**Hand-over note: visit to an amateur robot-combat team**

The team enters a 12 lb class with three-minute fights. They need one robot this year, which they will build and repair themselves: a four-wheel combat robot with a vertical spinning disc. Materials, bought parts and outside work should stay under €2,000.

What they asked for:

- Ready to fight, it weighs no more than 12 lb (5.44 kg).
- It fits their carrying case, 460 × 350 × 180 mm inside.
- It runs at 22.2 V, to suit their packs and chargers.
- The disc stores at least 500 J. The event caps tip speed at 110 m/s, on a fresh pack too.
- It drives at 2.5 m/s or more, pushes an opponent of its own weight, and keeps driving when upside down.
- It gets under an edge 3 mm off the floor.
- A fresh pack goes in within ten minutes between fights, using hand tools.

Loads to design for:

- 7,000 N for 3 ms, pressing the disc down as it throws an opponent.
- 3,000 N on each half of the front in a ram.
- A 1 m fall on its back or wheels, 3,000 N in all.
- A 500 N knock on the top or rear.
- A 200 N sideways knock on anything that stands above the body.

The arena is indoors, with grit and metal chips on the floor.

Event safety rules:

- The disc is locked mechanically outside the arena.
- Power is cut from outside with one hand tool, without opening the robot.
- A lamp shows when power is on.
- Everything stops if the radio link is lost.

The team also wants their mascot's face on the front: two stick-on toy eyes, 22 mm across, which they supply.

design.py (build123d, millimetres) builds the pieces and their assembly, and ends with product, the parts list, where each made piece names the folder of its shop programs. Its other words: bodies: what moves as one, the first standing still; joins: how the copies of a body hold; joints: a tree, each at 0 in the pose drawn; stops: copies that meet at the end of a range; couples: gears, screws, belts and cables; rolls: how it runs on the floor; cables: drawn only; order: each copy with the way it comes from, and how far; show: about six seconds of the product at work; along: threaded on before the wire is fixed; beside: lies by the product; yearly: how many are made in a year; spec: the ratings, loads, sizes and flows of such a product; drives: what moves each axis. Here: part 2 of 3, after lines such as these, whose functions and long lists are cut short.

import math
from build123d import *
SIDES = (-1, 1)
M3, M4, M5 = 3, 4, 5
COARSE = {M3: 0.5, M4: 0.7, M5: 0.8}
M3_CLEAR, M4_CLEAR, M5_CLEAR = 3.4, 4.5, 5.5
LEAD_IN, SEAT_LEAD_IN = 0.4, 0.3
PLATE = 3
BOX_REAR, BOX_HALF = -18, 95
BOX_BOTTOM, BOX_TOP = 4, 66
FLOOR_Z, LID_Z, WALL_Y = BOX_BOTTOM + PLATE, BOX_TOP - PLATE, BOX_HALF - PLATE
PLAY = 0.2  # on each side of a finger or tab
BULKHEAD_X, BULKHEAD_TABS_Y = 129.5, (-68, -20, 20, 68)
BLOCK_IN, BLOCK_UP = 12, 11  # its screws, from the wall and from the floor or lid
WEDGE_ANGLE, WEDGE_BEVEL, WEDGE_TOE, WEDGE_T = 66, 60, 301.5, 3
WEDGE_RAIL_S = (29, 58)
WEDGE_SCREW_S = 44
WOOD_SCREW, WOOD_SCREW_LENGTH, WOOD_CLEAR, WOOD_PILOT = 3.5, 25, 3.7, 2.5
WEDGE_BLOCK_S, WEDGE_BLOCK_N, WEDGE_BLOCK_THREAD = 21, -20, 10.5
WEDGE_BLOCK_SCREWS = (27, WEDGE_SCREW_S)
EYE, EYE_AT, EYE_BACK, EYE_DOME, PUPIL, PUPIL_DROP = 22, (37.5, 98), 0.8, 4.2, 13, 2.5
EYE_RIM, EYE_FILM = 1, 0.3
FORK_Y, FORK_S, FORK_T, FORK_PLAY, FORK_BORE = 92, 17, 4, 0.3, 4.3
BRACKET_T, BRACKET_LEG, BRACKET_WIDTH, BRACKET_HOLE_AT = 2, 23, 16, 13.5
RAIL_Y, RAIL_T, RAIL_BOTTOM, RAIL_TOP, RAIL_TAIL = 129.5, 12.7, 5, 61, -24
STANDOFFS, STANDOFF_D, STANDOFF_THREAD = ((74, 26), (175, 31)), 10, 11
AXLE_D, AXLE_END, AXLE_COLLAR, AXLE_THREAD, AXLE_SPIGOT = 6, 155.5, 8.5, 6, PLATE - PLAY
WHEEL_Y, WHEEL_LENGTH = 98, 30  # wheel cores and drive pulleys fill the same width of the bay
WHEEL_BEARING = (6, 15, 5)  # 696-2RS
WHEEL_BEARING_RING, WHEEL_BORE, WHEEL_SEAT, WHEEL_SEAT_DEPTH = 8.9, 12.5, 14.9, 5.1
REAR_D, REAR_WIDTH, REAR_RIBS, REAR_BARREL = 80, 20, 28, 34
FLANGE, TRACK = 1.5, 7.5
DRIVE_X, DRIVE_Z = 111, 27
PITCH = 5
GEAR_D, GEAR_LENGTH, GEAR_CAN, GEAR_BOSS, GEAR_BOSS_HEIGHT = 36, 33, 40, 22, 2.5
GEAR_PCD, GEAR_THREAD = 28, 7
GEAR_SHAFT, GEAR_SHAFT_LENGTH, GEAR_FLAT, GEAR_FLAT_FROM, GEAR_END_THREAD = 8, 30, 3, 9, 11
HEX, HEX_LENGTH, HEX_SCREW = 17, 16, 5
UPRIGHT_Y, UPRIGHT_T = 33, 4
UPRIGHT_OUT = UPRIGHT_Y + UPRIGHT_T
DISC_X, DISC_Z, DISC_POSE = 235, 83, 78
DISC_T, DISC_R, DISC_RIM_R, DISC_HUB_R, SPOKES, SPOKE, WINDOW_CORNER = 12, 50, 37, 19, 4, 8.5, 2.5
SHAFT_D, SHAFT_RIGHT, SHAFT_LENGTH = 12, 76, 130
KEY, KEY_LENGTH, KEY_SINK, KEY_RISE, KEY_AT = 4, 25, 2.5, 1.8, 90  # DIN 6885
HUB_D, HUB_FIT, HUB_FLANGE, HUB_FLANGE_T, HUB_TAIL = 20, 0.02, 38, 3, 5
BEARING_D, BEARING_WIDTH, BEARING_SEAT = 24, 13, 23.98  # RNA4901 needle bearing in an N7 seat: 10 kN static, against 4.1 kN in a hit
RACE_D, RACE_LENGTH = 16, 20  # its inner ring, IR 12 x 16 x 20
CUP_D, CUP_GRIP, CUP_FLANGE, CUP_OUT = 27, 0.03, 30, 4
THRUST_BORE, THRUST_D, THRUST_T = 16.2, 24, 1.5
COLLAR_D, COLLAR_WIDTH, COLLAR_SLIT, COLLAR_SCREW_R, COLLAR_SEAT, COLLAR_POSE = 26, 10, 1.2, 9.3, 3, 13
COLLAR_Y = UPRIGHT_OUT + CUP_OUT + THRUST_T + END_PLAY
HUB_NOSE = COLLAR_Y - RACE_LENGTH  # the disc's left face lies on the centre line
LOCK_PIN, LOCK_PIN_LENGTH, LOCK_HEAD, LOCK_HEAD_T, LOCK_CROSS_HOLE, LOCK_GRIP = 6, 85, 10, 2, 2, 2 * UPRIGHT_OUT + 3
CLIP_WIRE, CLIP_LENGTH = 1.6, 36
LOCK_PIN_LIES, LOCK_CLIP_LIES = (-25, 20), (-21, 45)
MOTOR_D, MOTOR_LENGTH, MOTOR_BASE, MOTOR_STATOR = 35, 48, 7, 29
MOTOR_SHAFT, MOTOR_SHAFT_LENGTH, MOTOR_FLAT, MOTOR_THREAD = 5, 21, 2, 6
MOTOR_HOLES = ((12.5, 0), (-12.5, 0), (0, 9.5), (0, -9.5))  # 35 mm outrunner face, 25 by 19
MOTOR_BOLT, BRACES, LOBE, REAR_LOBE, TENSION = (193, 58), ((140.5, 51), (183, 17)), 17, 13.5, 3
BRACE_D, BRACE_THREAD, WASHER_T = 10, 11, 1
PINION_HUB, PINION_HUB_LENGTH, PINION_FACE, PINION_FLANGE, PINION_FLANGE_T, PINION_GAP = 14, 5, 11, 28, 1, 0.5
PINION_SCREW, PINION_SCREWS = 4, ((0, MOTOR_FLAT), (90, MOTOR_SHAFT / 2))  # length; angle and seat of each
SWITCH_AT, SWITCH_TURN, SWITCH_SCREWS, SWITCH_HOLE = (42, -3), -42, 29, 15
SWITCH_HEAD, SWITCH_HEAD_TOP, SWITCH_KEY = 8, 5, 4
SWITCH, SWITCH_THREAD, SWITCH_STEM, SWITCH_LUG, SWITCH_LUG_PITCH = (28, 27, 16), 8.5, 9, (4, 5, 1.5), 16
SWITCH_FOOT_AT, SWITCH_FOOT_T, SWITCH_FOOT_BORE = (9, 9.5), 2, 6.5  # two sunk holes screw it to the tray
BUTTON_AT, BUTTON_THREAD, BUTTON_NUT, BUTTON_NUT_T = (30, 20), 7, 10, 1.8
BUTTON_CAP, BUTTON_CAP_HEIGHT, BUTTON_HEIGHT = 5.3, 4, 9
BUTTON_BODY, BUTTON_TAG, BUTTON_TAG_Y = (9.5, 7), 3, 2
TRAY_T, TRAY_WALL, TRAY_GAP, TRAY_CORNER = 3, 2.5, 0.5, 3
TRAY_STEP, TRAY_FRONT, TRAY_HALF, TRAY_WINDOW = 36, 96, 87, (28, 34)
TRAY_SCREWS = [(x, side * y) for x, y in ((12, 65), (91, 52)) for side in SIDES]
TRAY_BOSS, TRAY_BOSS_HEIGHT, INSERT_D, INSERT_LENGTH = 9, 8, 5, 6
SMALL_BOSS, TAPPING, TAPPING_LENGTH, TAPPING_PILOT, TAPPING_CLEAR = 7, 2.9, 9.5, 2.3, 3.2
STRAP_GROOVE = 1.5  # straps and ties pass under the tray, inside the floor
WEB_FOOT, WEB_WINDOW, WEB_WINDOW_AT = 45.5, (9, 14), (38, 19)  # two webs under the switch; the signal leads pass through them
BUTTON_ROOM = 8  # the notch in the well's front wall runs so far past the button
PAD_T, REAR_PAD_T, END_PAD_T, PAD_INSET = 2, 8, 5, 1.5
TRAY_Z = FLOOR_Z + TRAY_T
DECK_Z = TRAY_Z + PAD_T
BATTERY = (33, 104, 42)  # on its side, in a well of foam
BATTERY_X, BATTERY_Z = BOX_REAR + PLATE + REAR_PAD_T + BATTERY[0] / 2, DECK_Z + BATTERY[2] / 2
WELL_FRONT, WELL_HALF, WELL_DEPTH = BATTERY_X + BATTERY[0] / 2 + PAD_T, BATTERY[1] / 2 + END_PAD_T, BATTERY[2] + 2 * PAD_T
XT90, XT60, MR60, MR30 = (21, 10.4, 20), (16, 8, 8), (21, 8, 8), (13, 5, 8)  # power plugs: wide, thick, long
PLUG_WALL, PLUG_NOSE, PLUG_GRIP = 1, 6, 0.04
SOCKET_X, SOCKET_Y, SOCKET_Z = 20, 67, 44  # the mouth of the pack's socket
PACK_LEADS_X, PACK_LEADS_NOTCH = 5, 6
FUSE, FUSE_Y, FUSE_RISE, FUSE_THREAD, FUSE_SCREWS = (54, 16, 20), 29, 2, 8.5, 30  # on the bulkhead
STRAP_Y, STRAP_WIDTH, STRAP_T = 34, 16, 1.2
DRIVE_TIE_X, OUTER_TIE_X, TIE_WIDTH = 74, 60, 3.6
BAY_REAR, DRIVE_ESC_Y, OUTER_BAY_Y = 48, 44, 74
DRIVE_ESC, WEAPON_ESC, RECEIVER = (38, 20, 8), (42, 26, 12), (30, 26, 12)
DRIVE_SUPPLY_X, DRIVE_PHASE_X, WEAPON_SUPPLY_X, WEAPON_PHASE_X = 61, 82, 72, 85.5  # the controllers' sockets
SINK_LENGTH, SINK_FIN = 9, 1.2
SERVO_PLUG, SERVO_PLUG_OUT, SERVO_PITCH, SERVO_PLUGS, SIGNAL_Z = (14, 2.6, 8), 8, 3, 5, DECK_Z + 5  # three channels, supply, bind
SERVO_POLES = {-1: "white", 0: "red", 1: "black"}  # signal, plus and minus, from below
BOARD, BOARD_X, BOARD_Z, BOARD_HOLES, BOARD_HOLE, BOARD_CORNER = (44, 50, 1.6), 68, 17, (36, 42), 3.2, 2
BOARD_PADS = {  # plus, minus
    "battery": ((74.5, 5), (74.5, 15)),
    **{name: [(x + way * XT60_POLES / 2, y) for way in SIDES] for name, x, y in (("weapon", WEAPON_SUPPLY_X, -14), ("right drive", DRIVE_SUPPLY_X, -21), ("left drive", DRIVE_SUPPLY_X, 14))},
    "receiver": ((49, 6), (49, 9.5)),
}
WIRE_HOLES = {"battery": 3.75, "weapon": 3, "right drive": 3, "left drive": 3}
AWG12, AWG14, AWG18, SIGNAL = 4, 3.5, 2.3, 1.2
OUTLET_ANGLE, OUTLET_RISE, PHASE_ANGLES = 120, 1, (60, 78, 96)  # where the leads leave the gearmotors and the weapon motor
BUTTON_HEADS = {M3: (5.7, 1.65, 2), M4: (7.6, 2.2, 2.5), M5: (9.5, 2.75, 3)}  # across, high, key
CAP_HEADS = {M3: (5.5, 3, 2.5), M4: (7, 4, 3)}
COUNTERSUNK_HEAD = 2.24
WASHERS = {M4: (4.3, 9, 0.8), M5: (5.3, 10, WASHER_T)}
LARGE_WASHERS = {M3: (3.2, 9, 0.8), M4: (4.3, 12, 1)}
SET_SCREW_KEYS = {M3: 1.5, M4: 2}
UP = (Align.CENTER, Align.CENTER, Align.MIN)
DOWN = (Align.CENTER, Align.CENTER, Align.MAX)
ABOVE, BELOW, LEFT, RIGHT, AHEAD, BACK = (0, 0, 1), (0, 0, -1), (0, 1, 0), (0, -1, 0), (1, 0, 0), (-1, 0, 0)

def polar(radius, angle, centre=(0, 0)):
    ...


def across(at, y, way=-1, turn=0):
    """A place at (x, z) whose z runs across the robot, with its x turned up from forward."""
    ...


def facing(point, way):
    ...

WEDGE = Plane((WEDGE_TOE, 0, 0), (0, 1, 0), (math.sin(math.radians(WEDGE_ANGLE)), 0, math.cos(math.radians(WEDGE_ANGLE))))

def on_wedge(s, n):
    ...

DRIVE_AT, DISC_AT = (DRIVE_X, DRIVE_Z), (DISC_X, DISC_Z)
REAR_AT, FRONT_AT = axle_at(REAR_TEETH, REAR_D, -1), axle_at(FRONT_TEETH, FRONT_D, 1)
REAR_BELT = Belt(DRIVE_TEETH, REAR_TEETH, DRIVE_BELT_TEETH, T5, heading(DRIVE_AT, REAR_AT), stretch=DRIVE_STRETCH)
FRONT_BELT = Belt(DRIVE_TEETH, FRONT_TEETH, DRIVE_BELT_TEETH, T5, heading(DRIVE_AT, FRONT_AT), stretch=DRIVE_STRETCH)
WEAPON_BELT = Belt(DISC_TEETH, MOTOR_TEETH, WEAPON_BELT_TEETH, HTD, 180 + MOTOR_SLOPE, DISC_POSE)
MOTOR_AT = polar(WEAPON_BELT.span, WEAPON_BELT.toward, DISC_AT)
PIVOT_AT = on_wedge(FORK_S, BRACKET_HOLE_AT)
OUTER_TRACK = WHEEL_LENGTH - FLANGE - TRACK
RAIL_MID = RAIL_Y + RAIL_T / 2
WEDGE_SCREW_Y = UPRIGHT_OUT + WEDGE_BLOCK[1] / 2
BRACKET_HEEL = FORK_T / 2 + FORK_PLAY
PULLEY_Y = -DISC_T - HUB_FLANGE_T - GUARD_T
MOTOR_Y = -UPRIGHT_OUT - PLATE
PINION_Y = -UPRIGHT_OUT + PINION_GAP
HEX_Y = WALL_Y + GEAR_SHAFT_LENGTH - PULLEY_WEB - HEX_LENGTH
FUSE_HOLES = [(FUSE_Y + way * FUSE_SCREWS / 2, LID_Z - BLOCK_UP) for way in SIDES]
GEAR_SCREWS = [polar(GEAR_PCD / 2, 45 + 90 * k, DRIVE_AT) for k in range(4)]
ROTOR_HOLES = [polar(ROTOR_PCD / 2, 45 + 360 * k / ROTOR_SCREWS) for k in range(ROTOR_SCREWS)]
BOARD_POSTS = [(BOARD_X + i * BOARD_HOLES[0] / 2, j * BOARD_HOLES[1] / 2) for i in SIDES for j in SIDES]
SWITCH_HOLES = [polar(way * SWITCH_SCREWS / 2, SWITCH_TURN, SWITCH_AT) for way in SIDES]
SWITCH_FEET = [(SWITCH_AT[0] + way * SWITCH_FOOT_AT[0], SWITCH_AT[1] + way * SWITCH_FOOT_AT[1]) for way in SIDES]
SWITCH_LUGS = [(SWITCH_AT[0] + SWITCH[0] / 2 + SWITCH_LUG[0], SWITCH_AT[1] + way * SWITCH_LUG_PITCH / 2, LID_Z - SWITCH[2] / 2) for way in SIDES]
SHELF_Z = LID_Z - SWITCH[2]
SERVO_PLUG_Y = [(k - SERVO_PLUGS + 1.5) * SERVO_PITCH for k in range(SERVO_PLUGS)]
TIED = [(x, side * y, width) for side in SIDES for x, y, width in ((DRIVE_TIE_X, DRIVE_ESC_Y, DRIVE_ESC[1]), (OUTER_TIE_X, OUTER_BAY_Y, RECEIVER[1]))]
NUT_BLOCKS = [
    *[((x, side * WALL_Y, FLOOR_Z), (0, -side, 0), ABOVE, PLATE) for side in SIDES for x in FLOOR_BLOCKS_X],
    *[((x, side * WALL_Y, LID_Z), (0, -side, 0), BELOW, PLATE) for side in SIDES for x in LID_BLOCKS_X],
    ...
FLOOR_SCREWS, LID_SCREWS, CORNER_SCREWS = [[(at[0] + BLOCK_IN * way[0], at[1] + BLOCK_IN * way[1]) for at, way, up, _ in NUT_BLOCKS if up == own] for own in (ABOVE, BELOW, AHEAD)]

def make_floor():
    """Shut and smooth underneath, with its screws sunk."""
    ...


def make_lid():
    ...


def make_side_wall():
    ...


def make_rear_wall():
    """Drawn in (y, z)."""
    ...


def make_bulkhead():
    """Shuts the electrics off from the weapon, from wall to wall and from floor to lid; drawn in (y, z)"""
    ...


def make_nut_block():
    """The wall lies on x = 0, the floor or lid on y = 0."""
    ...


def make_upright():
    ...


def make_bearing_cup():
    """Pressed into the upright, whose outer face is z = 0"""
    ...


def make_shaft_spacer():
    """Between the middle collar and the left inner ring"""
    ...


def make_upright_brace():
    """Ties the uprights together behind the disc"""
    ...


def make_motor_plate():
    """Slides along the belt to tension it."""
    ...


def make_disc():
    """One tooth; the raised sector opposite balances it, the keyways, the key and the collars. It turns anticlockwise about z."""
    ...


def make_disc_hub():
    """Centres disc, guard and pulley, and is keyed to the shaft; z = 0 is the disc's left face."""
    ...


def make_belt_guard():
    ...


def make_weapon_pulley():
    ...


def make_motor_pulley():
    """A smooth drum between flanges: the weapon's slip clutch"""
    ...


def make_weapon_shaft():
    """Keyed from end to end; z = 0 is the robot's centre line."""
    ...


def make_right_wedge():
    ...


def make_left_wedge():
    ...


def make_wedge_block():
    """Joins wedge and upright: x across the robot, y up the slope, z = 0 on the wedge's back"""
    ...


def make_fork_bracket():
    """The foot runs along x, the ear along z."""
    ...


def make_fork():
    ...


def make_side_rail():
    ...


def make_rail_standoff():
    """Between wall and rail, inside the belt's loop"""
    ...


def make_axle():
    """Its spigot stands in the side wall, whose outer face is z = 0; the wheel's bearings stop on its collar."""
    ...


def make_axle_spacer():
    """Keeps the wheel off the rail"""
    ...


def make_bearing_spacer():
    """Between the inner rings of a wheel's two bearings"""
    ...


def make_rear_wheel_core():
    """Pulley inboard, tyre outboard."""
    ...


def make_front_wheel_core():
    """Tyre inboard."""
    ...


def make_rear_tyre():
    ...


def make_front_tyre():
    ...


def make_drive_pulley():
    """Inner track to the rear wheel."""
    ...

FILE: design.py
def make_drive_hub():
    """Takes the torque off the flat of the gearmotor's 8 mm shaft, and spreads it into the nylon pulley"""
    with BuildPart() as hub:
        with BuildSketch():
            RegularPolygon(HEX / 2, 6, major_radius=False, rotation=30)
        extrude(amount=HEX_LENGTH)
        with Locations(facing((0, 0, 0), (0, 0, -1))):
            CounterSinkHole((GEAR_SHAFT + HUB_FIT) / 2, GEAR_SHAFT / 2 + LEAD_IN, counter_sink_angle=90)
        with Locations(facing((0, 0, HEX_LENGTH / 2), (1, 0, 0))):
            Cylinder(M4 / 2, HEX, align=UP, mode=Mode.SUBTRACT)
    return hub.part


# ---------------------------------------------------------------- made electrics

def strap_way(span, width):
    """A groove under the tray, and a slot up through it at each end; the strap spans x."""
    with BuildPart(mode=Mode.PRIVATE) as way:
        Box(span + 2 * STRAP_GROOVE, width + 1, TRAY_T, align=UP)
        with Locations((0, 0, STRAP_GROOVE)):
            Box(span - 1, width + 1, TRAY_T, align=UP, mode=Mode.SUBTRACT)
    return way.part


def make_tray():
    """Carries the electrics and walls the battery in. Its walls and the switch on its shelf prop the lid; its end walls back the rear wall."""
    rear, front, half, height = BOX_REAR + PLATE + TRAY_GAP, WELL_FRONT + TRAY_WALL, WELL_HALF + TRAY_WALL, LID_Z - FLOOR_Z
    shelf_front, shelf_right, shelf_under = SWITCH_AT[0] + SWITCH[0] / 2, SWITCH_AT[1] - SWITCH[1] / 2, SHELF_Z - TRAY_T
    from_rear = (Align.MIN, Align.CENTER)
    with BuildPart() as tray:
        with BuildSketch(Plane.XY.offset(FLOOR_Z)):
            with Locations((rear, 0)):
                Rectangle(TRAY_FRONT - rear, 2 * half, align=from_rear)
            with Locations((TRAY_STEP, 0)):
                RectangleRounded(TRAY_FRONT - TRAY_STEP, 2 * TRAY_HALF, TRAY_CORNER, align=from_rear)
            with Locations((TRAY_SCREWS[0][0], 0)):
                SlotCenterToCenter(2 * abs(TRAY_SCREWS[0][1]), TRAY_BOSS + 1, rotation=90)
            with Locations((BOARD_X, 0)):
                RectangleRounded(*TRAY_WINDOW, TRAY_CORNER, mode=Mode.SUBTRACT)
        extrude(amount=TRAY_T)
        with BuildSketch(Plane.XY.offset(FLOOR_Z)):  # the battery's well
            with Locations((rear, 0)):
                Rectangle(front - rear, 2 * half, align=from_rear)
                Rectangle(WELL_FRONT - rear, 2 * WELL_HALF, align=from_rear, mode=Mode.SUBTRACT)
        extrude(amount=height)
        with Locations((front, shelf_right - TRAY_GAP, SHELF_Z)):  # room for the switch and the button
            Box(4 * TRAY_WALL, BUTTON_AT[1] + BUTTON_ROOM - shelf_right + TRAY_GAP, height, align=(Align.CENTER, Align.MIN, Align.MIN), mode=Mode.SUBTRACT)
        with Locations((PACK_LEADS_X, half, SOCKET_Z - PACK_LEADS_NOTCH)):
            Box(PACK_LEADS_NOTCH, 4 * TRAY_WALL, height, align=UP, mode=Mode.SUBTRACT)
        with Locations((*SWITCH_AT, shelf_under)):
            Box(*SWITCH[:2], TRAY_T, align=UP)
        for side in SIDES:
            with BuildSketch(Plane.XZ.offset(-SWITCH_AT[1] - side * (SWITCH[1] - TRAY_WALL) / 2)):
                Polygon((front, TRAY_Z), (WEB_FOOT, TRAY_Z), (WEB_FOOT, shelf_under - shelf_front + WEB_FOOT), (shelf_front, shelf_under), (front, shelf_under), align=None)
                with Locations(WEB_WINDOW_AT):
                    RectangleRounded(*WEB_WINDOW, TRAY_CORNER, mode=Mode.SUBTRACT)
            extrude(amount=TRAY_WALL / 2, both=True)
        with Locations(*[(x, y, SHELF_Z) for x, y in SWITCH_FEET], *[(x, y, BOARD_Z) for x, y in BOARD_POSTS]):
            Cylinder(SMALL_BOSS / 2, TAPPING_LENGTH, align=DOWN)
            Cylinder(TAPPING_PILOT / 2, TAPPING_LENGTH + 1, align=DOWN, mode=Mode.SUBTRACT)
        with Locations(*[(x, y, FLOOR_Z) for x, y in TRAY_SCREWS]):
            Cylinder(TRAY_BOSS / 2, TRAY_BOSS_HEIGHT, align=UP)
            Cylinder(INSERT_D / 2, TRAY_BOSS_HEIGHT, align=UP, mode=Mode.SUBTRACT)
        with Locations(*[(BATTERY_X, side * STRAP_Y, FLOOR_Z) for side in SIDES]):
            add(strap_way(BATTERY[0], STRAP_WIDTH), mode=Mode.SUBTRACT)
        for x, y, span in TIED:
            with Locations(Location((x, y, FLOOR_Z), (0, 0, 90))):
                add(strap_way(span, TIE_WIDTH), mode=Mode.SUBTRACT)
    return tray.part


def make_power_board():
    with BuildPart() as board:
        with BuildSketch():
            RectangleRounded(*BOARD[:2], BOARD_CORNER)
            with GridLocations(*BOARD_HOLES, 2, 2):
                Circle(BOARD_HOLE / 2, mode=Mode.SUBTRACT)
            for name, d in WIRE_HOLES.items():
                with Locations(*[(x - BOARD_X, y) for x, y in BOARD_PADS[name]]):
                    Circle(d / 2, mode=Mode.SUBTRACT)
        extrude(amount=BOARD[2])
    return board.part


def foam_pad(length, width, thickness=PAD_T):
    with BuildPart() as pad:
        with BuildSketch():
            RectangleRounded(length, width, PAD_T)
        extrude(amount=thickness)
    return pad.part


def make_battery_pad():
    return foam_pad(BATTERY[0] - 2 * PAD_INSET, BATTERY[1])


def make_rear_pad():
    """Crush room between the rear wall and the cells."""
    return foam_pad(2 * WELL_HALF, WELL_DEPTH, REAR_PAD_T)


def make_front_pad():
    """Between the straps."""
    return foam_pad(2 * (STRAP_Y - PAD_INSET) - STRAP_WIDTH, BATTERY[2])


def make_end_pad():
    """Stops the pack sideways; drawn about the middle of the pack's end, with a notch for its leads."""
    with BuildPart() as pad:
        add(foam_pad(BATTERY[0], WELL_DEPTH, END_PAD_T))
        with Locations((PACK_LEADS_X - BATTERY_X, SOCKET_Z - PACK_LEADS_NOTCH - BATTERY_Z, 0)):
            Box(PACK_LEADS_NOTCH, WELL_DEPTH, END_PAD_T, align=(Align.CENTER, Align.MIN, Align.MIN), mode=Mode.SUBTRACT)
    return pad.part


def make_controller_pad():
    return foam_pad(*DRIVE_ESC[:2])


# ---------------------------------------------------------------- standard parts


def ring(bore, d, length):
    with BuildPart() as part:
        Cylinder(d / 2, length, align=UP)
        Hole(bore / 2)
    return part.part


def hex_socket(key, top, depth):
    with BuildPart(mode=Mode.PRIVATE) as socket:
        with BuildSketch(Plane.XY.offset(top)):
            RegularPolygon(key / 2, 6, major_radius=False)
        extrude(amount=-depth)
    return socket.part


def make_button_screw(d, length):
    head, high, key = BUTTON_HEADS[d]
    with BuildPart() as screw:
        with BuildSketch(Plane.XZ):
            with BuildLine():
                Polyline((0.4 * d + 0.1, high), (0, high), (0, -length), (d / 2, -length), (d / 2, 0), (head / 2, 0), (head / 2, 0.15 * high))
                RadiusArc((head / 2, 0.15 * high), (0.4 * d + 0.1, high), -0.6 * head)
            make_face()
        revolve(axis=Axis.Z)
        add(hex_socket(key, high, 0.6 * high), mode=Mode.SUBTRACT)
    return screw.part


def make_cap_screw(d, length):
    head, high, key = CAP_HEADS[d]
    with BuildPart() as screw:
        Cylinder(head / 2, high, align=UP)
        chamfer(screw.edges().group_by(Axis.Z)[-1], d / 10)
        Cylinder(d / 2, length, align=DOWN)
        add(hex_socket(key, high, 0.55 * high), mode=Mode.SUBTRACT)
    return screw.part


def make_countersunk_screw(d, length):
    head = COUNTERSUNK_HEAD * d
    with BuildPart() as screw:
        Cone(d / 2, head / 2, (head - d) / 2, align=DOWN)
        Cylinder(d / 2, length, align=DOWN)
        add(hex_socket(BUTTON_HEADS[d][2], 0, d / 3), mode=Mode.SUBTRACT)
    return screw.part


def make_wood_screw():
    d, length = WOOD_SCREW, WOOD_SCREW_LENGTH
    with BuildPart() as screw:
        with BuildSketch(Plane.XZ):
            Polygon((0, 0), (0, -length), (d / 2, 1.2 * d - length), (d / 2, -d / 2), (d, 0), align=None)
        revolve(axis=Axis.Z)
        with Locations(Rot(0, 0, 0), Rot(0, 0, 90)):
            Box(d, d / 5, d / 3, align=DOWN, mode=Mode.SUBTRACT)
    return screw.part


def make_locknut():
    flats, body, collar, high = 7, 3.2, 6.6, 5
    with BuildPart() as nut:
        with BuildSketch():
            RegularPolygon(flats / 2, 6, major_radius=False)
        extrude(amount=body)
        Cylinder(collar / 2, high, align=UP)
        fillet(nut.edges().group_by(Axis.Z)[-1], 0.8)
        Hole(M4 / 2)
    return nut.part


def make_tapping_screw():
    d, length, head, high = TAPPING, TAPPING_LENGTH, 5.5, 2.4
    with BuildPart() as screw:
        with BuildSketch(Plane.XZ):
            Polygon((0, high), (0, -length), (d / 10, -length), (d / 2, 0.8 * d - length), (d / 2, 0), (head / 2, 0), (head / 2, 0.6 * high), (head / 3, high), align=None)
        revolve(axis=Axis.Z)
        with Locations((0, 0, high)), Locations(Rot(0, 0, 0), Rot(0, 0, 90)):
            Box(d, d / 5, d / 3, align=DOWN, mode=Mode.SUBTRACT)
    return screw.part


def make_insert():
    with BuildPart() as insert:
        Cylinder(INSERT_D / 2, INSERT_LENGTH, align=DOWN)
        Hole(M4 / 2)
    return insert.part


def make_lock_pin():
    """Goes through both uprights and a window of the disc; z = 0 is under its head."""
    with BuildPart() as pin:
        Cylinder(LOCK_PIN / 2, LOCK_PIN_LENGTH, align=DOWN)
        chamfer(pin.edges().group_by(Axis.Z)[0], 2 * LEAD_IN)
        Cylinder(LOCK_HEAD / 2, LOCK_HEAD_T, align=UP)
        with Locations(facing((0, 0, -LOCK_GRIP - LOCK_CROSS_HOLE / 2), AHEAD)):
            Hole(LOCK_CROSS_HOLE / 2)
    return pin.part


def make_lock_clip():
    """An R-clip: the straight leg lies on x, the other leg grips a pin on z."""
    grip, loop, bend, y = (LOCK_PIN + CLIP_WIRE) / 2, 2.4 * CLIP_WIRE, 2 * CLIP_WIRE, 3.2 * CLIP_WIRE
    x = math.sqrt((grip + bend) ** 2 - y ** 2)
    back = -x - math.sqrt((bend + loop) ** 2 - (y - loop) ** 2)
    out_of_loop, on_pin, tip = loop / (loop + bend), grip / (grip + bend), CLIP_LENGTH + back - loop - CLIP_WIRE / 2
    with BuildPart() as clip:
        with BuildLine() as wire:
            leg = Line((tip, 0), (back, 0))
            for end in ((back - out_of_loop * (x + back), loop + out_of_loop * (y - loop)), (-on_pin * x, on_pin * y), (on_pin * x, on_pin * y), polar(bend, -40, (x, y))):
                leg = TangentArc(leg @ 1, end, tangent=leg % 1)
        with BuildSketch(Plane((tip, 0, 0), z_dir=BACK)):
            Circle(CLIP_WIRE / 2)
        sweep(path=wire.line)
    return clip.part


def make_key():
    with BuildPart() as key:
        with BuildSketch():
            SlotOverall(KEY_LENGTH, KEY)
        extrude(amount=KEY)
    return key.part


def make_belt(belt):
    form = belt.form
    half = [(u, -form["land"] - depth) for u, depth in form["tooth"]]
    tooth = [*[(-u, h) for u, h in half[::-1]], *half, (PITCH / 2, -form["land"])]
    top = [belt.point(s, form["back"]) for s in (0, belt.run)]
    bottom = [(x, -y) for x, y in top]
    with BuildPart() as part:
        with BuildSketch():
            with BuildLine():
                Line(*top)
                ThreePointArc(top[1], (belt.span + belt.r2 + form["back"], 0), bottom[1])
                Line(*bottom)
                ThreePointArc(bottom[0], (-belt.r1 - form["back"], 0), top[0])
            make_face()
            Polygon(*[belt.point(belt.first_tooth + k * belt.length / belt.teeth + u, h) for k in range(belt.teeth) for u, h in tooth][::-1], align=None, mode=Mode.SUBTRACT)
        extrude(amount=form["width"] / 2, both=True)
    return part.part


def collar_half(cap):
    """Half of a clamp collar: the cap lies toward +x, the tapped half toward -x."""
    way = 1 if cap else -1
    with BuildPart() as half:
        Cylinder(COLLAR_D / 2, COLLAR_WIDTH, align=UP)
        chamfer(half.edges().filter_by(GeomType.CIRCLE), 0.6)
        Hole(SHAFT_D / 2)
        with BuildSketch(Plane.XY.offset(COLLAR_WIDTH)):  # the groove in its face
            Circle(COLLAR_SCREW_R + 0.3)
            Circle(COLLAR_SCREW_R - 0.3, mode=Mode.SUBTRACT)
        extrude(amount=-0.3, mode=Mode.SUBTRACT)
        split(bisect_by=Plane((way * COLLAR_SLIT / 2, 0, 0), z_dir=(way, 0, 0)))
        with Locations(*[facing((way * COLLAR_SEAT, side * COLLAR_SCREW_R, COLLAR_WIDTH / 2), (way, 0, 0)) for side in SIDES]):
            Hole((M3_CLEAR if cap else M3) / 2)
            if cap:
                Cylinder(CAP_HEADS[M3][0] / 2 + 0.2, COLLAR_D, align=UP, mode=Mode.SUBTRACT)
    return half.part


def make_motor_base():
    """The mounting face is z = 0; the bell lies toward +z."""
    with BuildPart() as base:
        Cylinder(MOTOR_D / 2, MOTOR_BASE, align=UP)
        chamfer(base.edges().group_by(Axis.Z)[0], 1)
        Cylinder(MOTOR_SHAFT + 1, MOTOR_LENGTH - MOTOR_BASE, align=UP)  # bearing tube
        Hole(MOTOR_SHAFT / 2 + 0.05)
        with Locations(*MOTOR_HOLES):
            Cylinder(M3 / 2, MOTOR_THREAD, align=UP, mode=Mode.SUBTRACT)
    return base.part


def make_motor_windings():
    with BuildPart() as windings:
        with BuildSketch(Plane.XY.offset(MOTOR_BASE)):
            Circle(MOTOR_STATOR / 2)
            Circle(MOTOR_SHAFT + 1, mode=Mode.SUBTRACT)
            with PolarLocations(MOTOR_STATOR / 2, 12):
                Rectangle(MOTOR_STATOR / 2, 1.2, mode=Mode.SUBTRACT)
        extrude(amount=MOTOR_LENGTH - 2 * MOTOR_BASE)
    return windings.part


def make_motor_bell():
    with BuildPart() as bell:
        with Locations((0, 0, MOTOR_BASE + 0.5)):
            Cylinder(MOTOR_D / 2, MOTOR_LENGTH - MOTOR_BASE - 0.5, align=UP)
        chamfer(bell.edges().group_by(Axis.Z)[-1], 1.5)
        Cylinder(MOTOR_STATOR / 2 + 0.3, MOTOR_LENGTH - 3, align=UP, mode=Mode.SUBTRACT)
        with Locations((0, 0, MOTOR_LENGTH)), PolarLocations(MOTOR_STATOR / 3, 5):
            Hole(3.5, 3)  # air holes
        with Locations((0, 0, -MOTOR_SHAFT_LENGTH)):
            Cylinder(MOTOR_SHAFT / 2, MOTOR_SHAFT_LENGTH + MOTOR_LENGTH, align=UP)
        with Locations((MOTOR_FLAT, 0, -PLATE)):
            Box(MOTOR_SHAFT, MOTOR_SHAFT, MOTOR_SHAFT_LENGTH, align=(Align.MIN, Align.CENTER, Align.MAX), mode=Mode.SUBTRACT)
    return bell.part


def make_set_screw(d, length):
    with BuildPart() as screw:
        Cylinder(d / 2, length, align=DOWN)
        chamfer(screw.edges().group_by(Axis.Z)[0], d / 8)
        add(hex_socket(SET_SCREW_KEYS[d], 0, d / 2), mode=Mode.SUBTRACT)
    return screw.part


def make_gearbox():
    """The mounting face is z = 0; the shaft points to +z."""
    with BuildPart() as box:
        Cylinder(GEAR_D / 2, GEAR_LENGTH, align=DOWN)
        chamfer(box.edges().filter_by(GeomType.CIRCLE), LEAD_IN)
        Cylinder(GEAR_BOSS / 2, GEAR_BOSS_HEIGHT, align=UP)
        with PolarLocations(GEAR_PCD / 2, 4, 45):
            Hole(M3 / 2, GEAR_THREAD)
        Cylinder(GEAR_SHAFT / 2 + 0.05, 2 * GEAR_THREAD, mode=Mode.SUBTRACT)
    return box.part


def make_gearmotor_can():
    with BuildPart() as can:
        with Locations((0, 0, -GEAR_LENGTH)):
            Cylinder(GEAR_D / 2, GEAR_CAN, align=DOWN)
        fillet(can.edges().group_by(Axis.Z)[0], 2)
        with Locations((-GEAR_D / 2, 0, DRIVE_ESC_Y - WALL_Y)):
            Box(2 * OUTLET_RISE, 5, 14)  # outlet of the three leads
    return can.part


def make_gearmotor_shaft():
    with BuildPart() as shaft:
        with Locations((0, 0, -GEAR_THREAD)):
            Cylinder(GEAR_SHAFT / 2, GEAR_THREAD + GEAR_SHAFT_LENGTH, align=UP)
        chamfer(shaft.edges().group_by(Axis.Z)[-1], LEAD_IN)
        with Locations((GEAR_FLAT, 0, GEAR_FLAT_FROM)):
            Box(GEAR_SHAFT, GEAR_SHAFT, GEAR_SHAFT_LENGTH, align=(Align.MIN, Align.CENTER, Align.MIN), mode=Mode.SUBTRACT)
        with Locations((0, 0, GEAR_SHAFT_LENGTH)):
            Hole(M4 / 2, GEAR_END_THREAD)
    return shaft.part


def make_battery():
    with BuildPart() as pack:
        Box(*BATTERY, align=UP)
        fillet(pack.edges().filter_by(Axis.Y), STRAP_T)
    return pack.part


def make_pack_leads():
    """The pack's two flexible leads in one sleeve, drawn short and straight"""
    with BuildPart() as leads:
        with BuildSketch(Plane.XZ):
            SlotOverall(2 * AWG12, AWG12, rotation=90)
        extrude(amount=(BATTERY[1] + XT90[1]) / 2 - SOCKET_Y)
    return leads.part


def keyed(kind, inset=0):
    """The section of a power plug: two bevelled corners are its key, and mark the minus side of an XT plug."""
    with BuildSketch(mode=Mode.PRIVATE) as outline:
        Rectangle(kind[0] - 2 * inset, kind[1] - 2 * inset)
        chamfer(outline.vertices().group_by(Axis.X)[-1], kind[1] / 5)
    return outline.sketch


def power_socket(kind):
    """Its mouth is z = 0."""
    with BuildPart(mode=Mode.PRIVATE) as socket:
        extrude(keyed(kind), -kind[2])
        extrude(keyed(kind, PLUG_WALL), -PLUG_NOSE, mode=Mode.SUBTRACT)
    return socket.part


def power_plug(kind):
    """z = 0 is its socket's mouth."""
    with BuildPart() as plug:
        extrude(keyed(kind), kind[2])
        extrude(keyed(kind, PLUG_WALL - PLUG_GRIP / 2), -PLUG_NOSE)
    return plug.part


def make_fuse_holder():
    """z = 0 lies on the bulkhead; the fuse and both ring lugs sit on studs under a clip-on cover."""
    with BuildPart() as holder:
        with Locations((0, FUSE_RISE)):
            Box(*FUSE, align=UP)
        fillet(holder.edges().group_by(Axis.Z)[-1], 2)
        with GridLocations(FUSE_SCREWS, 0, 2, 1):
            Cylinder(M4 / 2, FUSE_THREAD, align=UP, mode=Mode.SUBTRACT)
    return holder.part


def controller(size, supply_x, phase_x, phase_kind, finned=False):
    """A speed controller in its sleeve, with sockets for supply and motor on top; x = 0 is its rear end."""
    length, width, height = size
    with BuildPart() as module:
        Box(length, width, height, align=(Align.MIN, Align.CENTER, Align.MIN))
        fillet(module.edges().filter_by(Axis.X), STRAP_T)
        for x, kind, turn in ((supply_x, XT60, 0), (phase_x, phase_kind, 90)):
            with Locations(Location((x - BAY_REAR, 0, height + kind[2]), (0, 0, turn))):
                add(power_socket(kind))
        if finned:
            with Locations((0, 0, height)), GridLocations(0, 2 * SINK_FIN, 1, 9):
                Box(SINK_LENGTH, SINK_FIN, PLATE, align=(Align.MIN, Align.CENTER, Align.MIN))
    return module.part


def make_drive_controller():
    return controller(DRIVE_ESC, DRIVE_SUPPLY_X, DRIVE_PHASE_X, MR30)


def make_weapon_controller():
    return controller(WEAPON_ESC, WEAPON_SUPPLY_X, WEAPON_PHASE_X, MR60, finned=True)


def make_receiver():
    """x = 0 is its rear end, with a keyed socket for each plug."""
    with BuildPart() as receiver:
        Box(*RECEIVER, align=(Align.MIN, Align.CENTER, Align.MIN))
        fillet(receiver.edges().filter_by(Axis.X), STRAP_T)
        with Locations(*[(-SERVO_PLUG_OUT, y, SIGNAL_Z - DECK_Z) for y in SERVO_PLUG_Y]):
            add(servo_plug(0), mode=Mode.SUBTRACT)
    return receiver.part


def servo_plug(grip):
    """Three poles at 2.54 mm; one bevelled edge is its key."""
    length, width, height = SERVO_PLUG
    with BuildPart(mode=Mode.PRIVATE) as plug:
        Box(length, width + grip, height + grip, align=(Align.MIN, Align.CENTER, Align.CENTER))
        chamfer(plug.edges().filter_by(Axis.X).group_by(Axis.Z)[-1].sort_by(Axis.Y)[0], width / 3)
    return plug.part


def make_servo_plug():
    return servo_plug(PLUG_GRIP)


def make_strap(span, height, width):
    """A loop round the tray and what stands on it; z = 0 is the roof of the tray's groove."""
    with BuildPart() as strap:
        with BuildSketch(Plane.XZ):
            with Locations((0, height / 2)):
                RectangleRounded(span + 2 * STRAP_T, height + 2 * STRAP_T, 1.5 * STRAP_T)
                RectangleRounded(span, height, STRAP_T / 2, mode=Mode.SUBTRACT)
        extrude(amount=width / 2, both=True)
    return strap.part


def make_power_switch():
    """z = 0 is the lid's underside; the two lugs take the main lead."""
    with BuildPart() as switch:
        with BuildSketch():
            RectangleRounded(*SWITCH[:2], 1)
        extrude(amount=-SWITCH[2])
        Cylinder(SWITCH_HOLE / 2 - 0.5, 1, align=UP)
        Cylinder(SWITCH_HEAD / 2 + PLAY / 2, 2 * PLATE, mode=Mode.SUBTRACT)
        Cylinder(M4 / 2, SWITCH_STEM + PLATE, align=DOWN, mode=Mode.SUBTRACT)
        with Locations(*[(x - SWITCH_AT[0], y - SWITCH_AT[1]) for x, y in SWITCH_HOLES]):
            Hole(M3 / 2, SWITCH_THREAD)
        with Locations(*[(x - SWITCH_AT[0], y - SWITCH_AT[1]) for x, y in SWITCH_FEET]):
            CounterBoreHole(TAPPING_CLEAR / 2, SWITCH_FOOT_BORE / 2, SWITCH[2] - SWITCH_FOOT_T)
        with Locations(*[(x - SWITCH_AT[0], y - SWITCH_AT[1], z - LID_Z) for x, y, z in SWITCH_LUGS]):
            Box(*SWITCH_LUG, align=(Align.MAX, Align.CENTER, Align.CENTER))
    return switch.part


def make_switch_screw():
    with BuildPart() as screw:
        with Locations((0, 0, -PLATE)):
            Cylinder(SWITCH_HEAD / 2, PLATE + SWITCH_HEAD_TOP, align=UP)
        chamfer(screw.edges().group_by(Axis.Z)[-1], LEAD_IN)
        Cylinder(M4 / 2, SWITCH_STEM, align=DOWN)
        add(hex_socket(SWITCH_KEY, SWITCH_HEAD_TOP, PLATE), mode=Mode.SUBTRACT)
    return screw.part


def make_button_body():
    """z = 0 is the lid's top."""
    with BuildPart() as body:
        with Locations((0, 0, -PLATE)):
            Cylinder(BUTTON_BODY[0] / 2, BUTTON_BODY[1], align=DOWN)
            Cylinder(BUTTON_THREAD / 2, PLATE + BUTTON_NUT_T + 0.5, align=UP)
        Cylinder(BUTTON_THREAD / 4, BUTTON_HEIGHT - BUTTON_CAP_HEIGHT, align=UP)
        with Locations(*[(0, pole * BUTTON_TAG_Y, -PLATE - BUTTON_BODY[1]) for pole in SERVO_POLES]):  # contact, lamp and their common return
            Box(2, 0.6, BUTTON_TAG, align=DOWN)
    return body.part


def make_button_nut():
    with BuildPart() as nut:
        with BuildSketch():
            RegularPolygon(BUTTON_NUT / 2, 6, major_radius=False)
        extrude(amount=BUTTON_NUT_T)
        Hole(BUTTON_THREAD / 2)
    return nut.part


def make_button_cap():
    with BuildPart() as cap:
        Cylinder(BUTTON_CAP / 2, BUTTON_CAP_HEIGHT, align=UP)
        fillet(cap.edges().group_by(Axis.Z)[-1], 0.5)
    return cap.part


def make_eye_back():
    with BuildPart() as back:
        Cylinder(EYE / 2, EYE_BACK, align=UP)
    return back.part


def make_eye_pupil():
    with BuildPart() as pupil:
        Cylinder(PUPIL / 2, 0.4, align=UP)
    return pupil.part

def make_eye_dome():
    with BuildPart() as dome:
        for inset, mode in ((0, Mode.ADD), (EYE_FILM, Mode.SUBTRACT)):
            with BuildSketch(Plane.XZ):
                with BuildLine():
                    arc = EllipticalCenterArc((0, 0), EYE / 2 - EYE_RIM - inset, EYE_DOME - inset, start_angle=0, arc_size=90)
                    Polyline(arc @ 1, (0, 0), arc @ 0)
                make_face()
            revolve(axis=Axis.Z, mode=mode)
    return dome.part


# ---------------------------------------------------------------- places

WHEELS = [(side, at, belt.second_phase) for at, belt in ((REAR_AT, REAR_BELT), (FRONT_AT, FRONT_BELT)) for side in SIDES]
WHEEL_BEARINGS = [across(at, side * y, side) for side, at, _ in WHEELS for y in (WHEEL_Y, WHEEL_Y + WHEEL_LENGTH - WHEEL_BEARING[2])]
COLLARS = [across(DISC_AT, y, way, COLLAR_POSE) for y, way in ((-COLLAR_Y, -1), (COLLAR_Y, 1), (HUB_TAIL, 1))]
BRACKETS = [WEDGE.location * Location((side * FORK_Y + way * BRACKET_HEEL, FORK_S, 0), (0, 0, 90 - 90 * way)) for side in SIDES for way in SIDES]
EYES = [WEDGE.location * Pos(side * EYE_AT[0], EYE_AT[1], 0) for side in SIDES]
PINION = across(MOTOR_AT, PINION_Y, 1)
PINION_SEATS = [PINION * facing((*polar(seat + PINION_SCREW, angle), PINION_HUB_LENGTH / 2), (*polar(1, angle), 0)) for angle, seat in PINION_SCREWS]
KEY_WAY = Vector(polar(1, DISC_POSE + KEY_AT)[0], 0, polar(1, DISC_POSE + KEY_AT)[1])
KEY_PLACE = Plane(Vector(DISC_X, (HUB_TAIL - HUB_NOSE) / 2, DISC_Z) + KEY_WAY * (SHAFT_D / 2 - KEY_SINK), (0, 1, 0), KEY_WAY).location
PIVOT_HALF = BRACKET_HEEL + BRACKET_T
BATTERY_MOUTH = Plane((SOCKET_X, SOCKET_Y, SOCKET_Z), BELOW, AHEAD).location  # flat side up, for the plus lead
DRIVE_MOUTH_Z, WEAPON_MOUTH_Z = [DECK_Z + size[2] + XT60[2] for size in (DRIVE_ESC, WEAPON_ESC)]
SUPPLY_MOUTHS = {**{name: (DRIVE_SUPPLY_X, side * DRIVE_ESC_Y, DRIVE_MOUTH_Z) for name, side in zip(("right drive", "left drive"), SIDES)}, "weapon": (WEAPON_SUPPLY_X, -OUTER_BAY_Y, WEAPON_MOUTH_Z)}
STRAP_Z = FLOOR_Z + STRAP_GROOVE

if __name__ == "__main__":
    side_wall, upright, nut_block, rail = make_side_wall(), make_upright(), make_nut_block(), make_side_rail()
    brace, wedge_block, bracket, fork = make_upright_brace(), make_wedge_block(), make_fork_bracket(), make_fork()
    standoff, axle, spacer, drive_pulley = make_rail_standoff(), make_axle(), make_axle_spacer(), make_drive_pulley()
    rear_core, front_core, rear_tyre, front_tyre = make_rear_wheel_core(), make_front_wheel_core(), make_rear_tyre(), make_front_tyre()
    rear_belt, front_belt, bearing_spacer = make_belt(REAR_BELT), make_belt(FRONT_BELT), make_bearing_spacer()
    gearbox, gear_can, gear_shaft = make_gearbox(), make_gearmotor_can(), make_gearmotor_shaft()
    wheel_inner, wheel_outer = ring(AXLE_D, WHEEL_BEARING_RING, WHEEL_BEARING[2]), ring(WHEEL_BEARING_RING + 0.1, *WHEEL_BEARING[1:])
    weapon_inner, weapon_outer, thrust_washer = ring(SHAFT_D, RACE_D, RACE_LENGTH), ring(RACE_D + 0.05, BEARING_D, BEARING_WIDTH), ring(THRUST_BORE, THRUST_D, THRUST_T)
    cup, drive_hub, battery_pad, end_pad = make_bearing_cup(), make_drive_hub(), make_battery_pad(), make_end_pad()
    pinion_screw, hub_screw = make_set_screw(M3, PINION_SCREW), make_set_screw(M4, HEX_SCREW)
    collar_cap, collar_base, collar_screw = collar_half(True), collar_half(False), make_cap_screw(M3, 10)
    m3x6, m3x8, m4x10, m4x12 = make_button_screw(M3, 6), make_button_screw(M3, 8), make_button_screw(M4, 10), make_button_screw(M4, 12)
    m4x14, m4x20, m5x12, m5x16 = make_button_screw(M4, 14), make_button_screw(M4, 20), make_button_screw(M5, 12), make_button_screw(M5, 16)
    rotor_screw, motor_screw, wood_screw, locknut = make_cap_screw(M4, 25), make_countersunk_screw(M3, 8), make_wood_screw(), make_locknut()
    floor_screw, tapping_screw, insert = make_countersunk_screw(M4, 10), make_tapping_screw(), make_insert()
    axle_washer, pulley_washer, m5_washer = ring(*LARGE_WASHERS[M3]), ring(*LARGE_WASHERS[M4]), ring(*WASHERS[M5])
    drive_esc, controller_pad, plug, supply_plug, drive_plug = make_drive_controller(), make_controller_pad(), make_servo_plug(), power_plug(XT60), power_plug(MR30)
    strap = make_strap(BATTERY[0], TRAY_Z + WELL_DEPTH - STRAP_Z, STRAP_WIDTH)
    short_tie, long_tie = [make_strap(size[1], DECK_Z + size[2] - STRAP_Z, TIE_WIDTH) for size in (DRIVE_ESC, RECEIVER)]
    eye_back, eye_pupil, eye_dome = make_eye_back(), make_eye_pupil(), make_eye_dome()
    rotor = across(DISC_AT, 0, -1, DISC_POSE)
    assembly = Compound(children=[
        Location((0, 0, BOX_BOTTOM)) * make_floor(),  # Floor-1
        Location((0, 0, LID_Z)) * make_lid(),  # Lid-1
        *[across((0, 0), y) * side_wall for y in (-WALL_Y, BOX_HALF)],  # Side wall
        Plane.YZ.offset(BOX_REAR).location * make_rear_wall(),  # Rear wall-1
        Plane.YZ.offset(BULKHEAD_X).location * make_bulkhead(),  # Bulkhead-1
        *[Plane(at, way, Vector(way).cross(Vector(up))).location * nut_block for at, way, up, _ in NUT_BLOCKS],  # Nut block
        *[facing(Vector(at) - Vector(way) * t + Vector(up) * BLOCK_UP, -Vector(way)) * m4x10 for at, way, up, t in NUT_BLOCKS],  # Wall screw
        *[facing((x, y, BOX_BOTTOM), BELOW) * floor_screw for x, y in FLOOR_SCREWS],  # Floor screw
        *[facing((BOX_REAR, y, LID_Z - BLOCK_UP), BACK) * m4x10 for _, y in CORNER_SCREWS],  # Corner screw
        *[Location((x, y, BOX_TOP)) * m4x10 for x, y in LID_SCREWS],  # Lid screw

        *[across((0, 0), y) * upright for y in (-UPRIGHT_Y, UPRIGHT_OUT)],  # Upright
        *[across(at, UPRIGHT_Y) * brace for at in BRACES],  # Upright brace
        *[across(at, UPRIGHT_OUT, 1) * m5x12 for at in BRACES],  # Brace screw
        across(MOTOR_AT, -UPRIGHT_OUT) * make_motor_plate(),  # Motor plate-1
        *[across(at, MOTOR_Y) * m5_washer for at in BRACES],  # Plate washer
        *[across(at, MOTOR_Y - WASHER_T) * m5x16 for at in BRACES],  # Plate screw
        across(MOTOR_BOLT, MOTOR_Y) * ring(*WASHERS[M4]),  # Tension washer-1
        across(MOTOR_BOLT, MOTOR_Y - WASHERS[M4][2]) * m4x14,  # Tension screw-1
        across(MOTOR_BOLT, -UPRIGHT_Y, 1) * locknut,  # Tension nut-1
        across(MOTOR_AT, MOTOR_Y) * make_motor_base(),  # Weapon motor base-1
        across(MOTOR_AT, MOTOR_Y) * make_motor_windings(),  # Weapon motor windings-1
        across(MOTOR_AT, MOTOR_Y) * make_motor_bell(),  # Weapon motor bell-1
        *[across((MOTOR_AT[0] + x, MOTOR_AT[1] + z), -UPRIGHT_OUT, 1) * motor_screw for x, z in MOTOR_HOLES],  # Weapon motor screw
        PINION * make_motor_pulley(),  # Motor pulley-1
        *[place * pinion_screw for place in PINION_SEATS],  # Pulley set screw
        across(DISC_AT, PINION_Y + PINION_HUB_LENGTH + PINION_FLANGE_T + PINION_FACE / 2, -1, WEAPON_BELT.toward) * make_belt(WEAPON_BELT),  # Weapon belt-1
        *[across(DISC_AT, side * UPRIGHT_OUT, side) * cup for side in SIDES],  # Bearing cup
        *[across(DISC_AT, side * (UPRIGHT_OUT + CUP_OUT), -side) * weapon_outer for side in SIDES],  # Weapon bearing outer
        *[across(DISC_AT, side * COLLAR_Y, -side) * weapon_inner for side in SIDES],  # Weapon bearing inner
        *[across(DISC_AT, side * COLLAR_Y, -side) * thrust_washer for side in SIDES],  # Thrust washer
        across(DISC_AT, HUB_NOSE) * make_shaft_spacer(),  # Shaft spacer-1
        rotor * make_disc(),  # Disc-1
        rotor * make_disc_hub(),  # Disc hub-1
        rotor * Pos(0, 0, DISC_T + HUB_FLANGE_T) * make_belt_guard(),  # Belt guard-1
        rotor * Pos(0, 0, -PULLEY_Y) * make_weapon_pulley(),  # Weapon pulley-1
        *[rotor * facing((x, y, 0), (0, 0, -1)) * rotor_screw for x, y in ROTOR_HOLES],  # Rotor screw
        rotor * Rot(0, 0, KEY_AT) * make_weapon_shaft(),  # Weapon shaft-1
        KEY_PLACE * make_key(),  # Key-1
        *[place * collar_base for place in COLLARS],  # Collar base
        *[place * collar_cap for place in COLLARS],  # Collar cap
        *[place * facing((COLLAR_SEAT, side * COLLAR_SCREW_R, COLLAR_WIDTH / 2), (1, 0, 0)) * collar_screw for place in COLLARS for side in SIDES],  # Collar screw
        facing((*LOCK_PIN_LIES, LOCK_HEAD / 2), (0, LOCK_PIN_LENGTH, (LOCK_HEAD - LOCK_PIN) / 2)) * make_lock_pin(),  # Lock pin-1
        Location((*LOCK_CLIP_LIES, CLIP_WIRE / 2), (0, 0, 90)) * make_lock_clip(),  # Lock clip-1

        *[across(DRIVE_AT, side * WALL_Y, side) * gearbox for side in SIDES],  # Gearbox
        *[across(DRIVE_AT, side * WALL_Y, side, OUTLET_ANGLE - 180) * gear_can for side in SIDES],  # Drive motor
        *[across(DRIVE_AT, side * WALL_Y, side) * gear_shaft for side in SIDES],  # Gearbox shaft
        *[across(at, side * BOX_HALF, side) * m3x8 for side in SIDES for at in GEAR_SCREWS],  # Gearbox screw
        *[across(DRIVE_AT, side * HEX_Y, side) * drive_hub for side in SIDES],  # Drive hub
        *[facing((DRIVE_X + GEAR_FLAT + HEX_SCREW, side * (HEX_Y + HEX_LENGTH / 2), DRIVE_Z), (1, 0, 0)) * hub_screw for side in SIDES],  # Hub set screw
        *[across(DRIVE_AT, side * WHEEL_Y, side) * drive_pulley for side in SIDES],  # Drive pulley
        *[across(DRIVE_AT, side * (WALL_Y + GEAR_SHAFT_LENGTH), side) * pulley_washer for side in SIDES],  # Pulley washer
        *[across(DRIVE_AT, side * (WALL_Y + GEAR_SHAFT_LENGTH + LARGE_WASHERS[M4][2]), side) * m4x10 for side in SIDES],  # Pulley screw
        *[across(at, side * BOX_HALF, side) * axle for side, at, _ in WHEELS],  # Axle
        *[across(at, side * WALL_Y, -side) * axle_washer for side, at, _ in WHEELS],  # Axle washer
        *[across(at, side * (WALL_Y - LARGE_WASHERS[M3][2]), -side) * m3x6 for side, at, _ in WHEELS],  # Axle screw
        *[across(at, side * (WHEEL_Y + WHEEL_LENGTH), side) * spacer for side, at, _ in WHEELS],  # Axle spacer
        *[across(at, side * (WHEEL_Y + WHEEL_BEARING[2]), side) * bearing_spacer for side, at, _ in WHEELS],  # Bearing spacer
        *[across(at, side * WHEEL_Y, side, turn) * rear_core for side, at, turn in WHEELS[:2]],  # Rear wheel core
        *[across(at, side * (WHEEL_Y + WHEEL_LENGTH - REAR_WIDTH), side, turn) * rear_tyre for side, at, turn in WHEELS[:2]],  # Rear tyre
        *[across(at, side * WHEEL_Y, side, turn) * front_core for side, at, turn in WHEELS[2:]],  # Front wheel core
        *[across(at, side * WHEEL_Y, side, turn) * front_tyre for side, at, turn in WHEELS[2:]],  # Front tyre
        *[place * wheel_inner for place in WHEEL_BEARINGS],  # Wheel bearing inner
        *[place * wheel_outer for place in WHEEL_BEARINGS],  # Wheel bearing outer
        *[across(DRIVE_AT, side * (WHEEL_Y + FLANGE + TRACK / 2), -1, REAR_BELT.toward) * rear_belt for side in SIDES],  # Rear belt
        *[across(DRIVE_AT, side * (WHEEL_Y + OUTER_TRACK + TRACK / 2), -1, FRONT_BELT.toward) * front_belt for side in SIDES],  # Front belt
        *[across(at, side * BOX_HALF, side) * standoff for side in SIDES for at in STANDOFFS],  # Rail standoff
        *[across(at, side * WALL_Y, -side) * m4x12 for side in SIDES for at in STANDOFFS],  # Standoff screw
        *[across((0, 0), y) * rail for y in (-RAIL_Y, RAIL_Y + RAIL_T)],  # Side rail
        *[across(at, side * (RAIL_Y + RAIL_T), side) * m4x20 for side in SIDES for at in STANDOFFS],  # Rail screw

        WEDGE.location * make_right_wedge(),  # Right wedge-1
        WEDGE.location * make_left_wedge(),  # Left wedge-1
        *[WEDGE.location * Pos(side * WEDGE_SCREW_Y, WEDGE_BLOCK_S, -WEDGE_T) * wedge_block for side in SIDES],  # Wedge block
        *[across(on_wedge(s, WEDGE_BLOCK_N), side * UPRIGHT_Y, -side) * m4x12 for side in SIDES for s in WEDGE_BLOCK_SCREWS],  # Block screw
        *[WEDGE.location * Pos(side * WEDGE_SCREW_Y, WEDGE_SCREW_S, 0) * m4x12 for side in SIDES],  # Wedge screw
        *[WEDGE.location * Pos(side * RAIL_MID, s, 0) * wood_screw for side in SIDES for s in WEDGE_RAIL_S],  # Rail end screw
        *[place * bracket for place in BRACKETS],  # Fork bracket
        *[place * Pos(BRACKET_HOLE_AT, 0, BRACKET_T) * m4x12 for place in BRACKETS],  # Bracket screw
        *[place * facing((BRACKET_HOLE_AT, 0, -WEDGE_T), (0, 0, -1)) * locknut for place in BRACKETS],  # Bracket nut
        *[across(PIVOT_AT, side * FORK_Y + FORK_T / 2) * fork for side in SIDES],  # Fork
        *[across(PIVOT_AT, side * (FORK_Y - PIVOT_HALF), -side) * m4x14 for side in SIDES],  # Pivot screw
        *[across(PIVOT_AT, side * (FORK_Y + PIVOT_HALF), side) * locknut for side in SIDES],  # Pivot nut
        *[place * eye_back for place in EYES],  # Eye back
        *[place * Pos(0, -PUPIL_DROP, EYE_BACK) * eye_pupil for place in EYES],  # Eye pupil
        *[place * Pos(0, 0, EYE_BACK) * eye_dome for place in EYES],  # Eye dome

        make_tray(),  # Tray-1
        *[facing((x, y, FLOOR_Z), BELOW) * insert for x, y in TRAY_SCREWS],  # Tray insert
        *[facing((x, y, BOX_BOTTOM), BELOW) * floor_screw for x, y in TRAY_SCREWS],  # Tray screw
        *[Location((BATTERY_X, 0, z)) * battery_pad for z in (TRAY_Z, DECK_Z + BATTERY[2])],  # Battery pad
        Plane((BOX_REAR + PLATE, 0, BATTERY_Z), LEFT, AHEAD).location * make_rear_pad(),  # Rear pad-1
        Plane((WELL_FRONT - PAD_T, 0, BATTERY_Z), LEFT, AHEAD).location * make_front_pad(),  # Front pad-1
        *[across((BATTERY_X, BATTERY_Z), y) * end_pad for y in (END_PAD_T - WELL_HALF, WELL_HALF)],  # End pad
        Location((BATTERY_X, 0, DECK_Z)) * make_battery(),  # Battery-1
        Location((PACK_LEADS_X, BATTERY[1] / 2, SOCKET_Z)) * make_pack_leads(),  # Pack leads-1
        BATTERY_MOUTH * power_socket(XT90),  # Battery socket-1
        BATTERY_MOUTH * power_plug(XT90),  # Battery plug-1
        *[Location((BATTERY_X, side * STRAP_Y, STRAP_Z)) * strap for side in SIDES],  # Battery strap
        Plane((BULKHEAD_X, FUSE_Y, FUSE_HOLES[0][1]), RIGHT, BACK).location * make_fuse_holder(),  # Fuse holder-1
        *[facing((BULKHEAD_X + PLATE, y, z), AHEAD) * m4x10 for y, z in FUSE_HOLES],  # Holder screw
        *[Location((BAY_REAR + DRIVE_ESC[0] / 2, y, TRAY_Z)) * controller_pad for _, y, _ in TIED],  # Controller pad
        *[Location((BAY_REAR, side * DRIVE_ESC_Y, DECK_Z)) * drive_esc for side in SIDES],  # Drive controller
        Location((BAY_REAR, -OUTER_BAY_Y, DECK_Z)) * make_weapon_controller(),  # Weapon controller-1
        Location((BAY_REAR + SERVO_PLUG_OUT, OUTER_BAY_Y, DECK_Z)) * make_receiver(),  # Receiver-1
        *[Location((BAY_REAR, OUTER_BAY_Y + y, SIGNAL_Z)) * plug for y in SERVO_PLUG_Y],  # Servo plug
        *[Location(at) * supply_plug for at in SUPPLY_MOUTHS.values()],  # Supply plug
        *[Location((DRIVE_PHASE_X, side * DRIVE_ESC_Y, DRIVE_MOUTH_Z), (0, 0, 90)) * drive_plug for side in SIDES],  # Drive motor plug
        Location((WEAPON_PHASE_X, -OUTER_BAY_Y, WEAPON_MOUTH_Z), (0, 0, 90)) * power_plug(MR60),  # Weapon motor plug-1
        *[Location((DRIVE_TIE_X, side * DRIVE_ESC_Y, STRAP_Z), (0, 0, 90)) * short_tie for side in SIDES],  # Short tie
        *[Location((OUTER_TIE_X, side * OUTER_BAY_Y, STRAP_Z), (0, 0, 90)) * long_tie for side in SIDES],  # Long tie
        Location((BOARD_X, 0, BOARD_Z)) * make_power_board(),  # Power board-1
        *[Location((x, y, BOARD_Z + BOARD[2])) * tapping_screw for x, y in BOARD_POSTS],  # Board screw
        *[Location((x, y, SHELF_Z + SWITCH_FOOT_T)) * tapping_screw for x, y in SWITCH_FEET],  # Switch foot screw
        Location((*SWITCH_AT, LID_Z)) * make_power_switch(),  # Power switch-1
        Location((*SWITCH_AT, LID_Z)) * make_switch_screw(),  # Power switch screw-1
        Location((*SWITCH_HOLES[0], BOX_TOP)) * make_cap_screw(M3, 10),  # Switch cap screw-1
        Location((*SWITCH_HOLES[1], BOX_TOP)) * make_button_screw(M3, 10),  # Switch button screw-1
        Location((*BUTTON_AT, BOX_TOP)) * make_button_body(),  # Bind button-1
        Location((*BUTTON_AT, BOX_TOP)) * make_button_nut(),  # Bind button nut-1
        Location((*BUTTON_AT, BOX_TOP + BUTTON_HEIGHT - BUTTON_CAP_HEIGHT)) * make_button_cap(),  # Bind button cap-1
    ])


# ---------------------------------------------------------------- product

def copies(name, *numbers):
    return [f"{name}-{n}" for n in numbers]


def made(folder, material, finish, **more):
    return {"folder": folder, "material": material, "finish": finish, **more}


def unit(name, material, finish, grams, **more):
    return {"bought": name, "material": material, "finish": finish, "grams": grams, **more}


def standard(name, finish="stainless steel"):
    return {"bought": name, "finish": finish}


def tapped(d, start, end):
    return {"male": False, "d": d, "pitch": COARSE[d], "from": list(start), "to": list(end)}


def put(names, way=None, travel=20, **more):
    return {"put": [names] if isinstance(names, str) else names, **({"from": [round(v, 6) for v in way], "travel": travel} if way else {}), **more}


ALUMINIUM, HARD_ALUMINIUM, WEAR_STEEL = "aluminium 6061-T6", "aluminium 7075-T6", "wear steel 450 HB"
WEAPON_MOTOR = "brushless outrunner motor 3548, 970 KV, 22.2 V, 60 A, shaft 5"
GEARMOTOR = "brushless planetary gear motor 36 mm, 19:1, 22.2 V, 1020 rpm, 1 N m, 7 A"
COLLAR = "two-piece clamp collar 12 x 26 x 10"
DRIVE_BELT = "timing belt T5, 6 wide, endless, 325 long, 65 teeth"
POWER_SWITCH = "screw power switch, hex key, 60 V, 100 A"
BIND_BUTTON = "miniature push button 7 mm, momentary, 1 A, lit by a red 5 V LED"
TOY_EYE = "toy eye 22 mm, self-adhesive"

# Screws into tapped metal carry a dry threadlocking patch
# The finished rotor is balanced on knife edges by dressing its counterweight
PIECES = {
    "Floor": made("floor", HARD_ALUMINIUM, "aluminium"),
    "Lid": made("lid", "PC", "white plastic"),
    "Side wall": made("side_wall", HARD_ALUMINIUM, "aluminium"),
    "Rear wall": made("rear_wall", HARD_ALUMINIUM, "aluminium"),
    "Bulkhead": made("bulkhead", "PC", "white plastic"),
    "Nut block": made("nut_block", ALUMINIUM, "aluminium"),
    "Upright": made("upright", HARD_ALUMINIUM, "aluminium"),
    "Bearing cup": made("bearing_cup", "stainless steel 303", "stainless steel"),
    "Shaft spacer": made("shaft_spacer", "stainless steel 303", "stainless steel"),
    "Upright brace": made("upright_brace", ALUMINIUM, "aluminium"),
    "Motor plate": made("motor_plate", ALUMINIUM, "aluminium"),
    "Disc": made("disc", WEAR_STEEL, "blackened steel"),
    "Disc hub": made("disc_hub", ALUMINIUM, "black anodised"),
    "Belt guard": made("belt_guard", ALUMINIUM, "black anodised"),
    "Weapon pulley": made("weapon_pulley", ALUMINIUM, "aluminium"),
    "Weapon shaft": made("weapon_shaft", "alloy steel 42CrMo4", "steel"),
    "Right wedge": made("right_wedge", WEAR_STEEL, "white paint"),
    "Left wedge": made("left_wedge", WEAR_STEEL, "white paint"),
    "Wedge block": made("wedge_block", ALUMINIUM, "aluminium"),
    "Fork bracket": made("fork_bracket", "structural steel S355", "zinc steel"),
    "Fork": made("fork", WEAR_STEEL, "steel"),
    "Side rail": made("side_rail", "HDPE", "#e6e3d6 plastic"),
    "Rail standoff": made("rail_standoff", ALUMINIUM, "aluminium"),
    "Axle": made("axle", "stainless steel 303", "stainless steel"),
    "Axle spacer": made("axle_spacer", ALUMINIUM, "aluminium"),
    "Bearing spacer": made("bearing_spacer", ALUMINIUM, "aluminium"),
    "Rear wheel core": made("rear_wheel_core", "PA12", "black plastic"),
    "Front wheel core": made("front_wheel_core", "PA12", "black plastic"),
    "Rear tyre": made("rear_tyre", "rubber NR", "#1b5670 rubber"),
    "Front tyre": made("front_tyre", "rubber NR", "#1b5670 rubber"),
    "Drive pulley": made("drive_pulley", "PA12", "black plastic"),
    "Drive hub": made("drive_hub", ALUMINIUM, "aluminium"),
    "Power board": made("power_board", "FR4", "green plastic"),
    "Battery pad": made("battery_pad", "foam", "dark grey foam"),
    "Controller pad": made("controller_pad", "foam", "dark grey foam"),
    "Rear pad": made("rear_pad", "foam", "dark grey foam"),
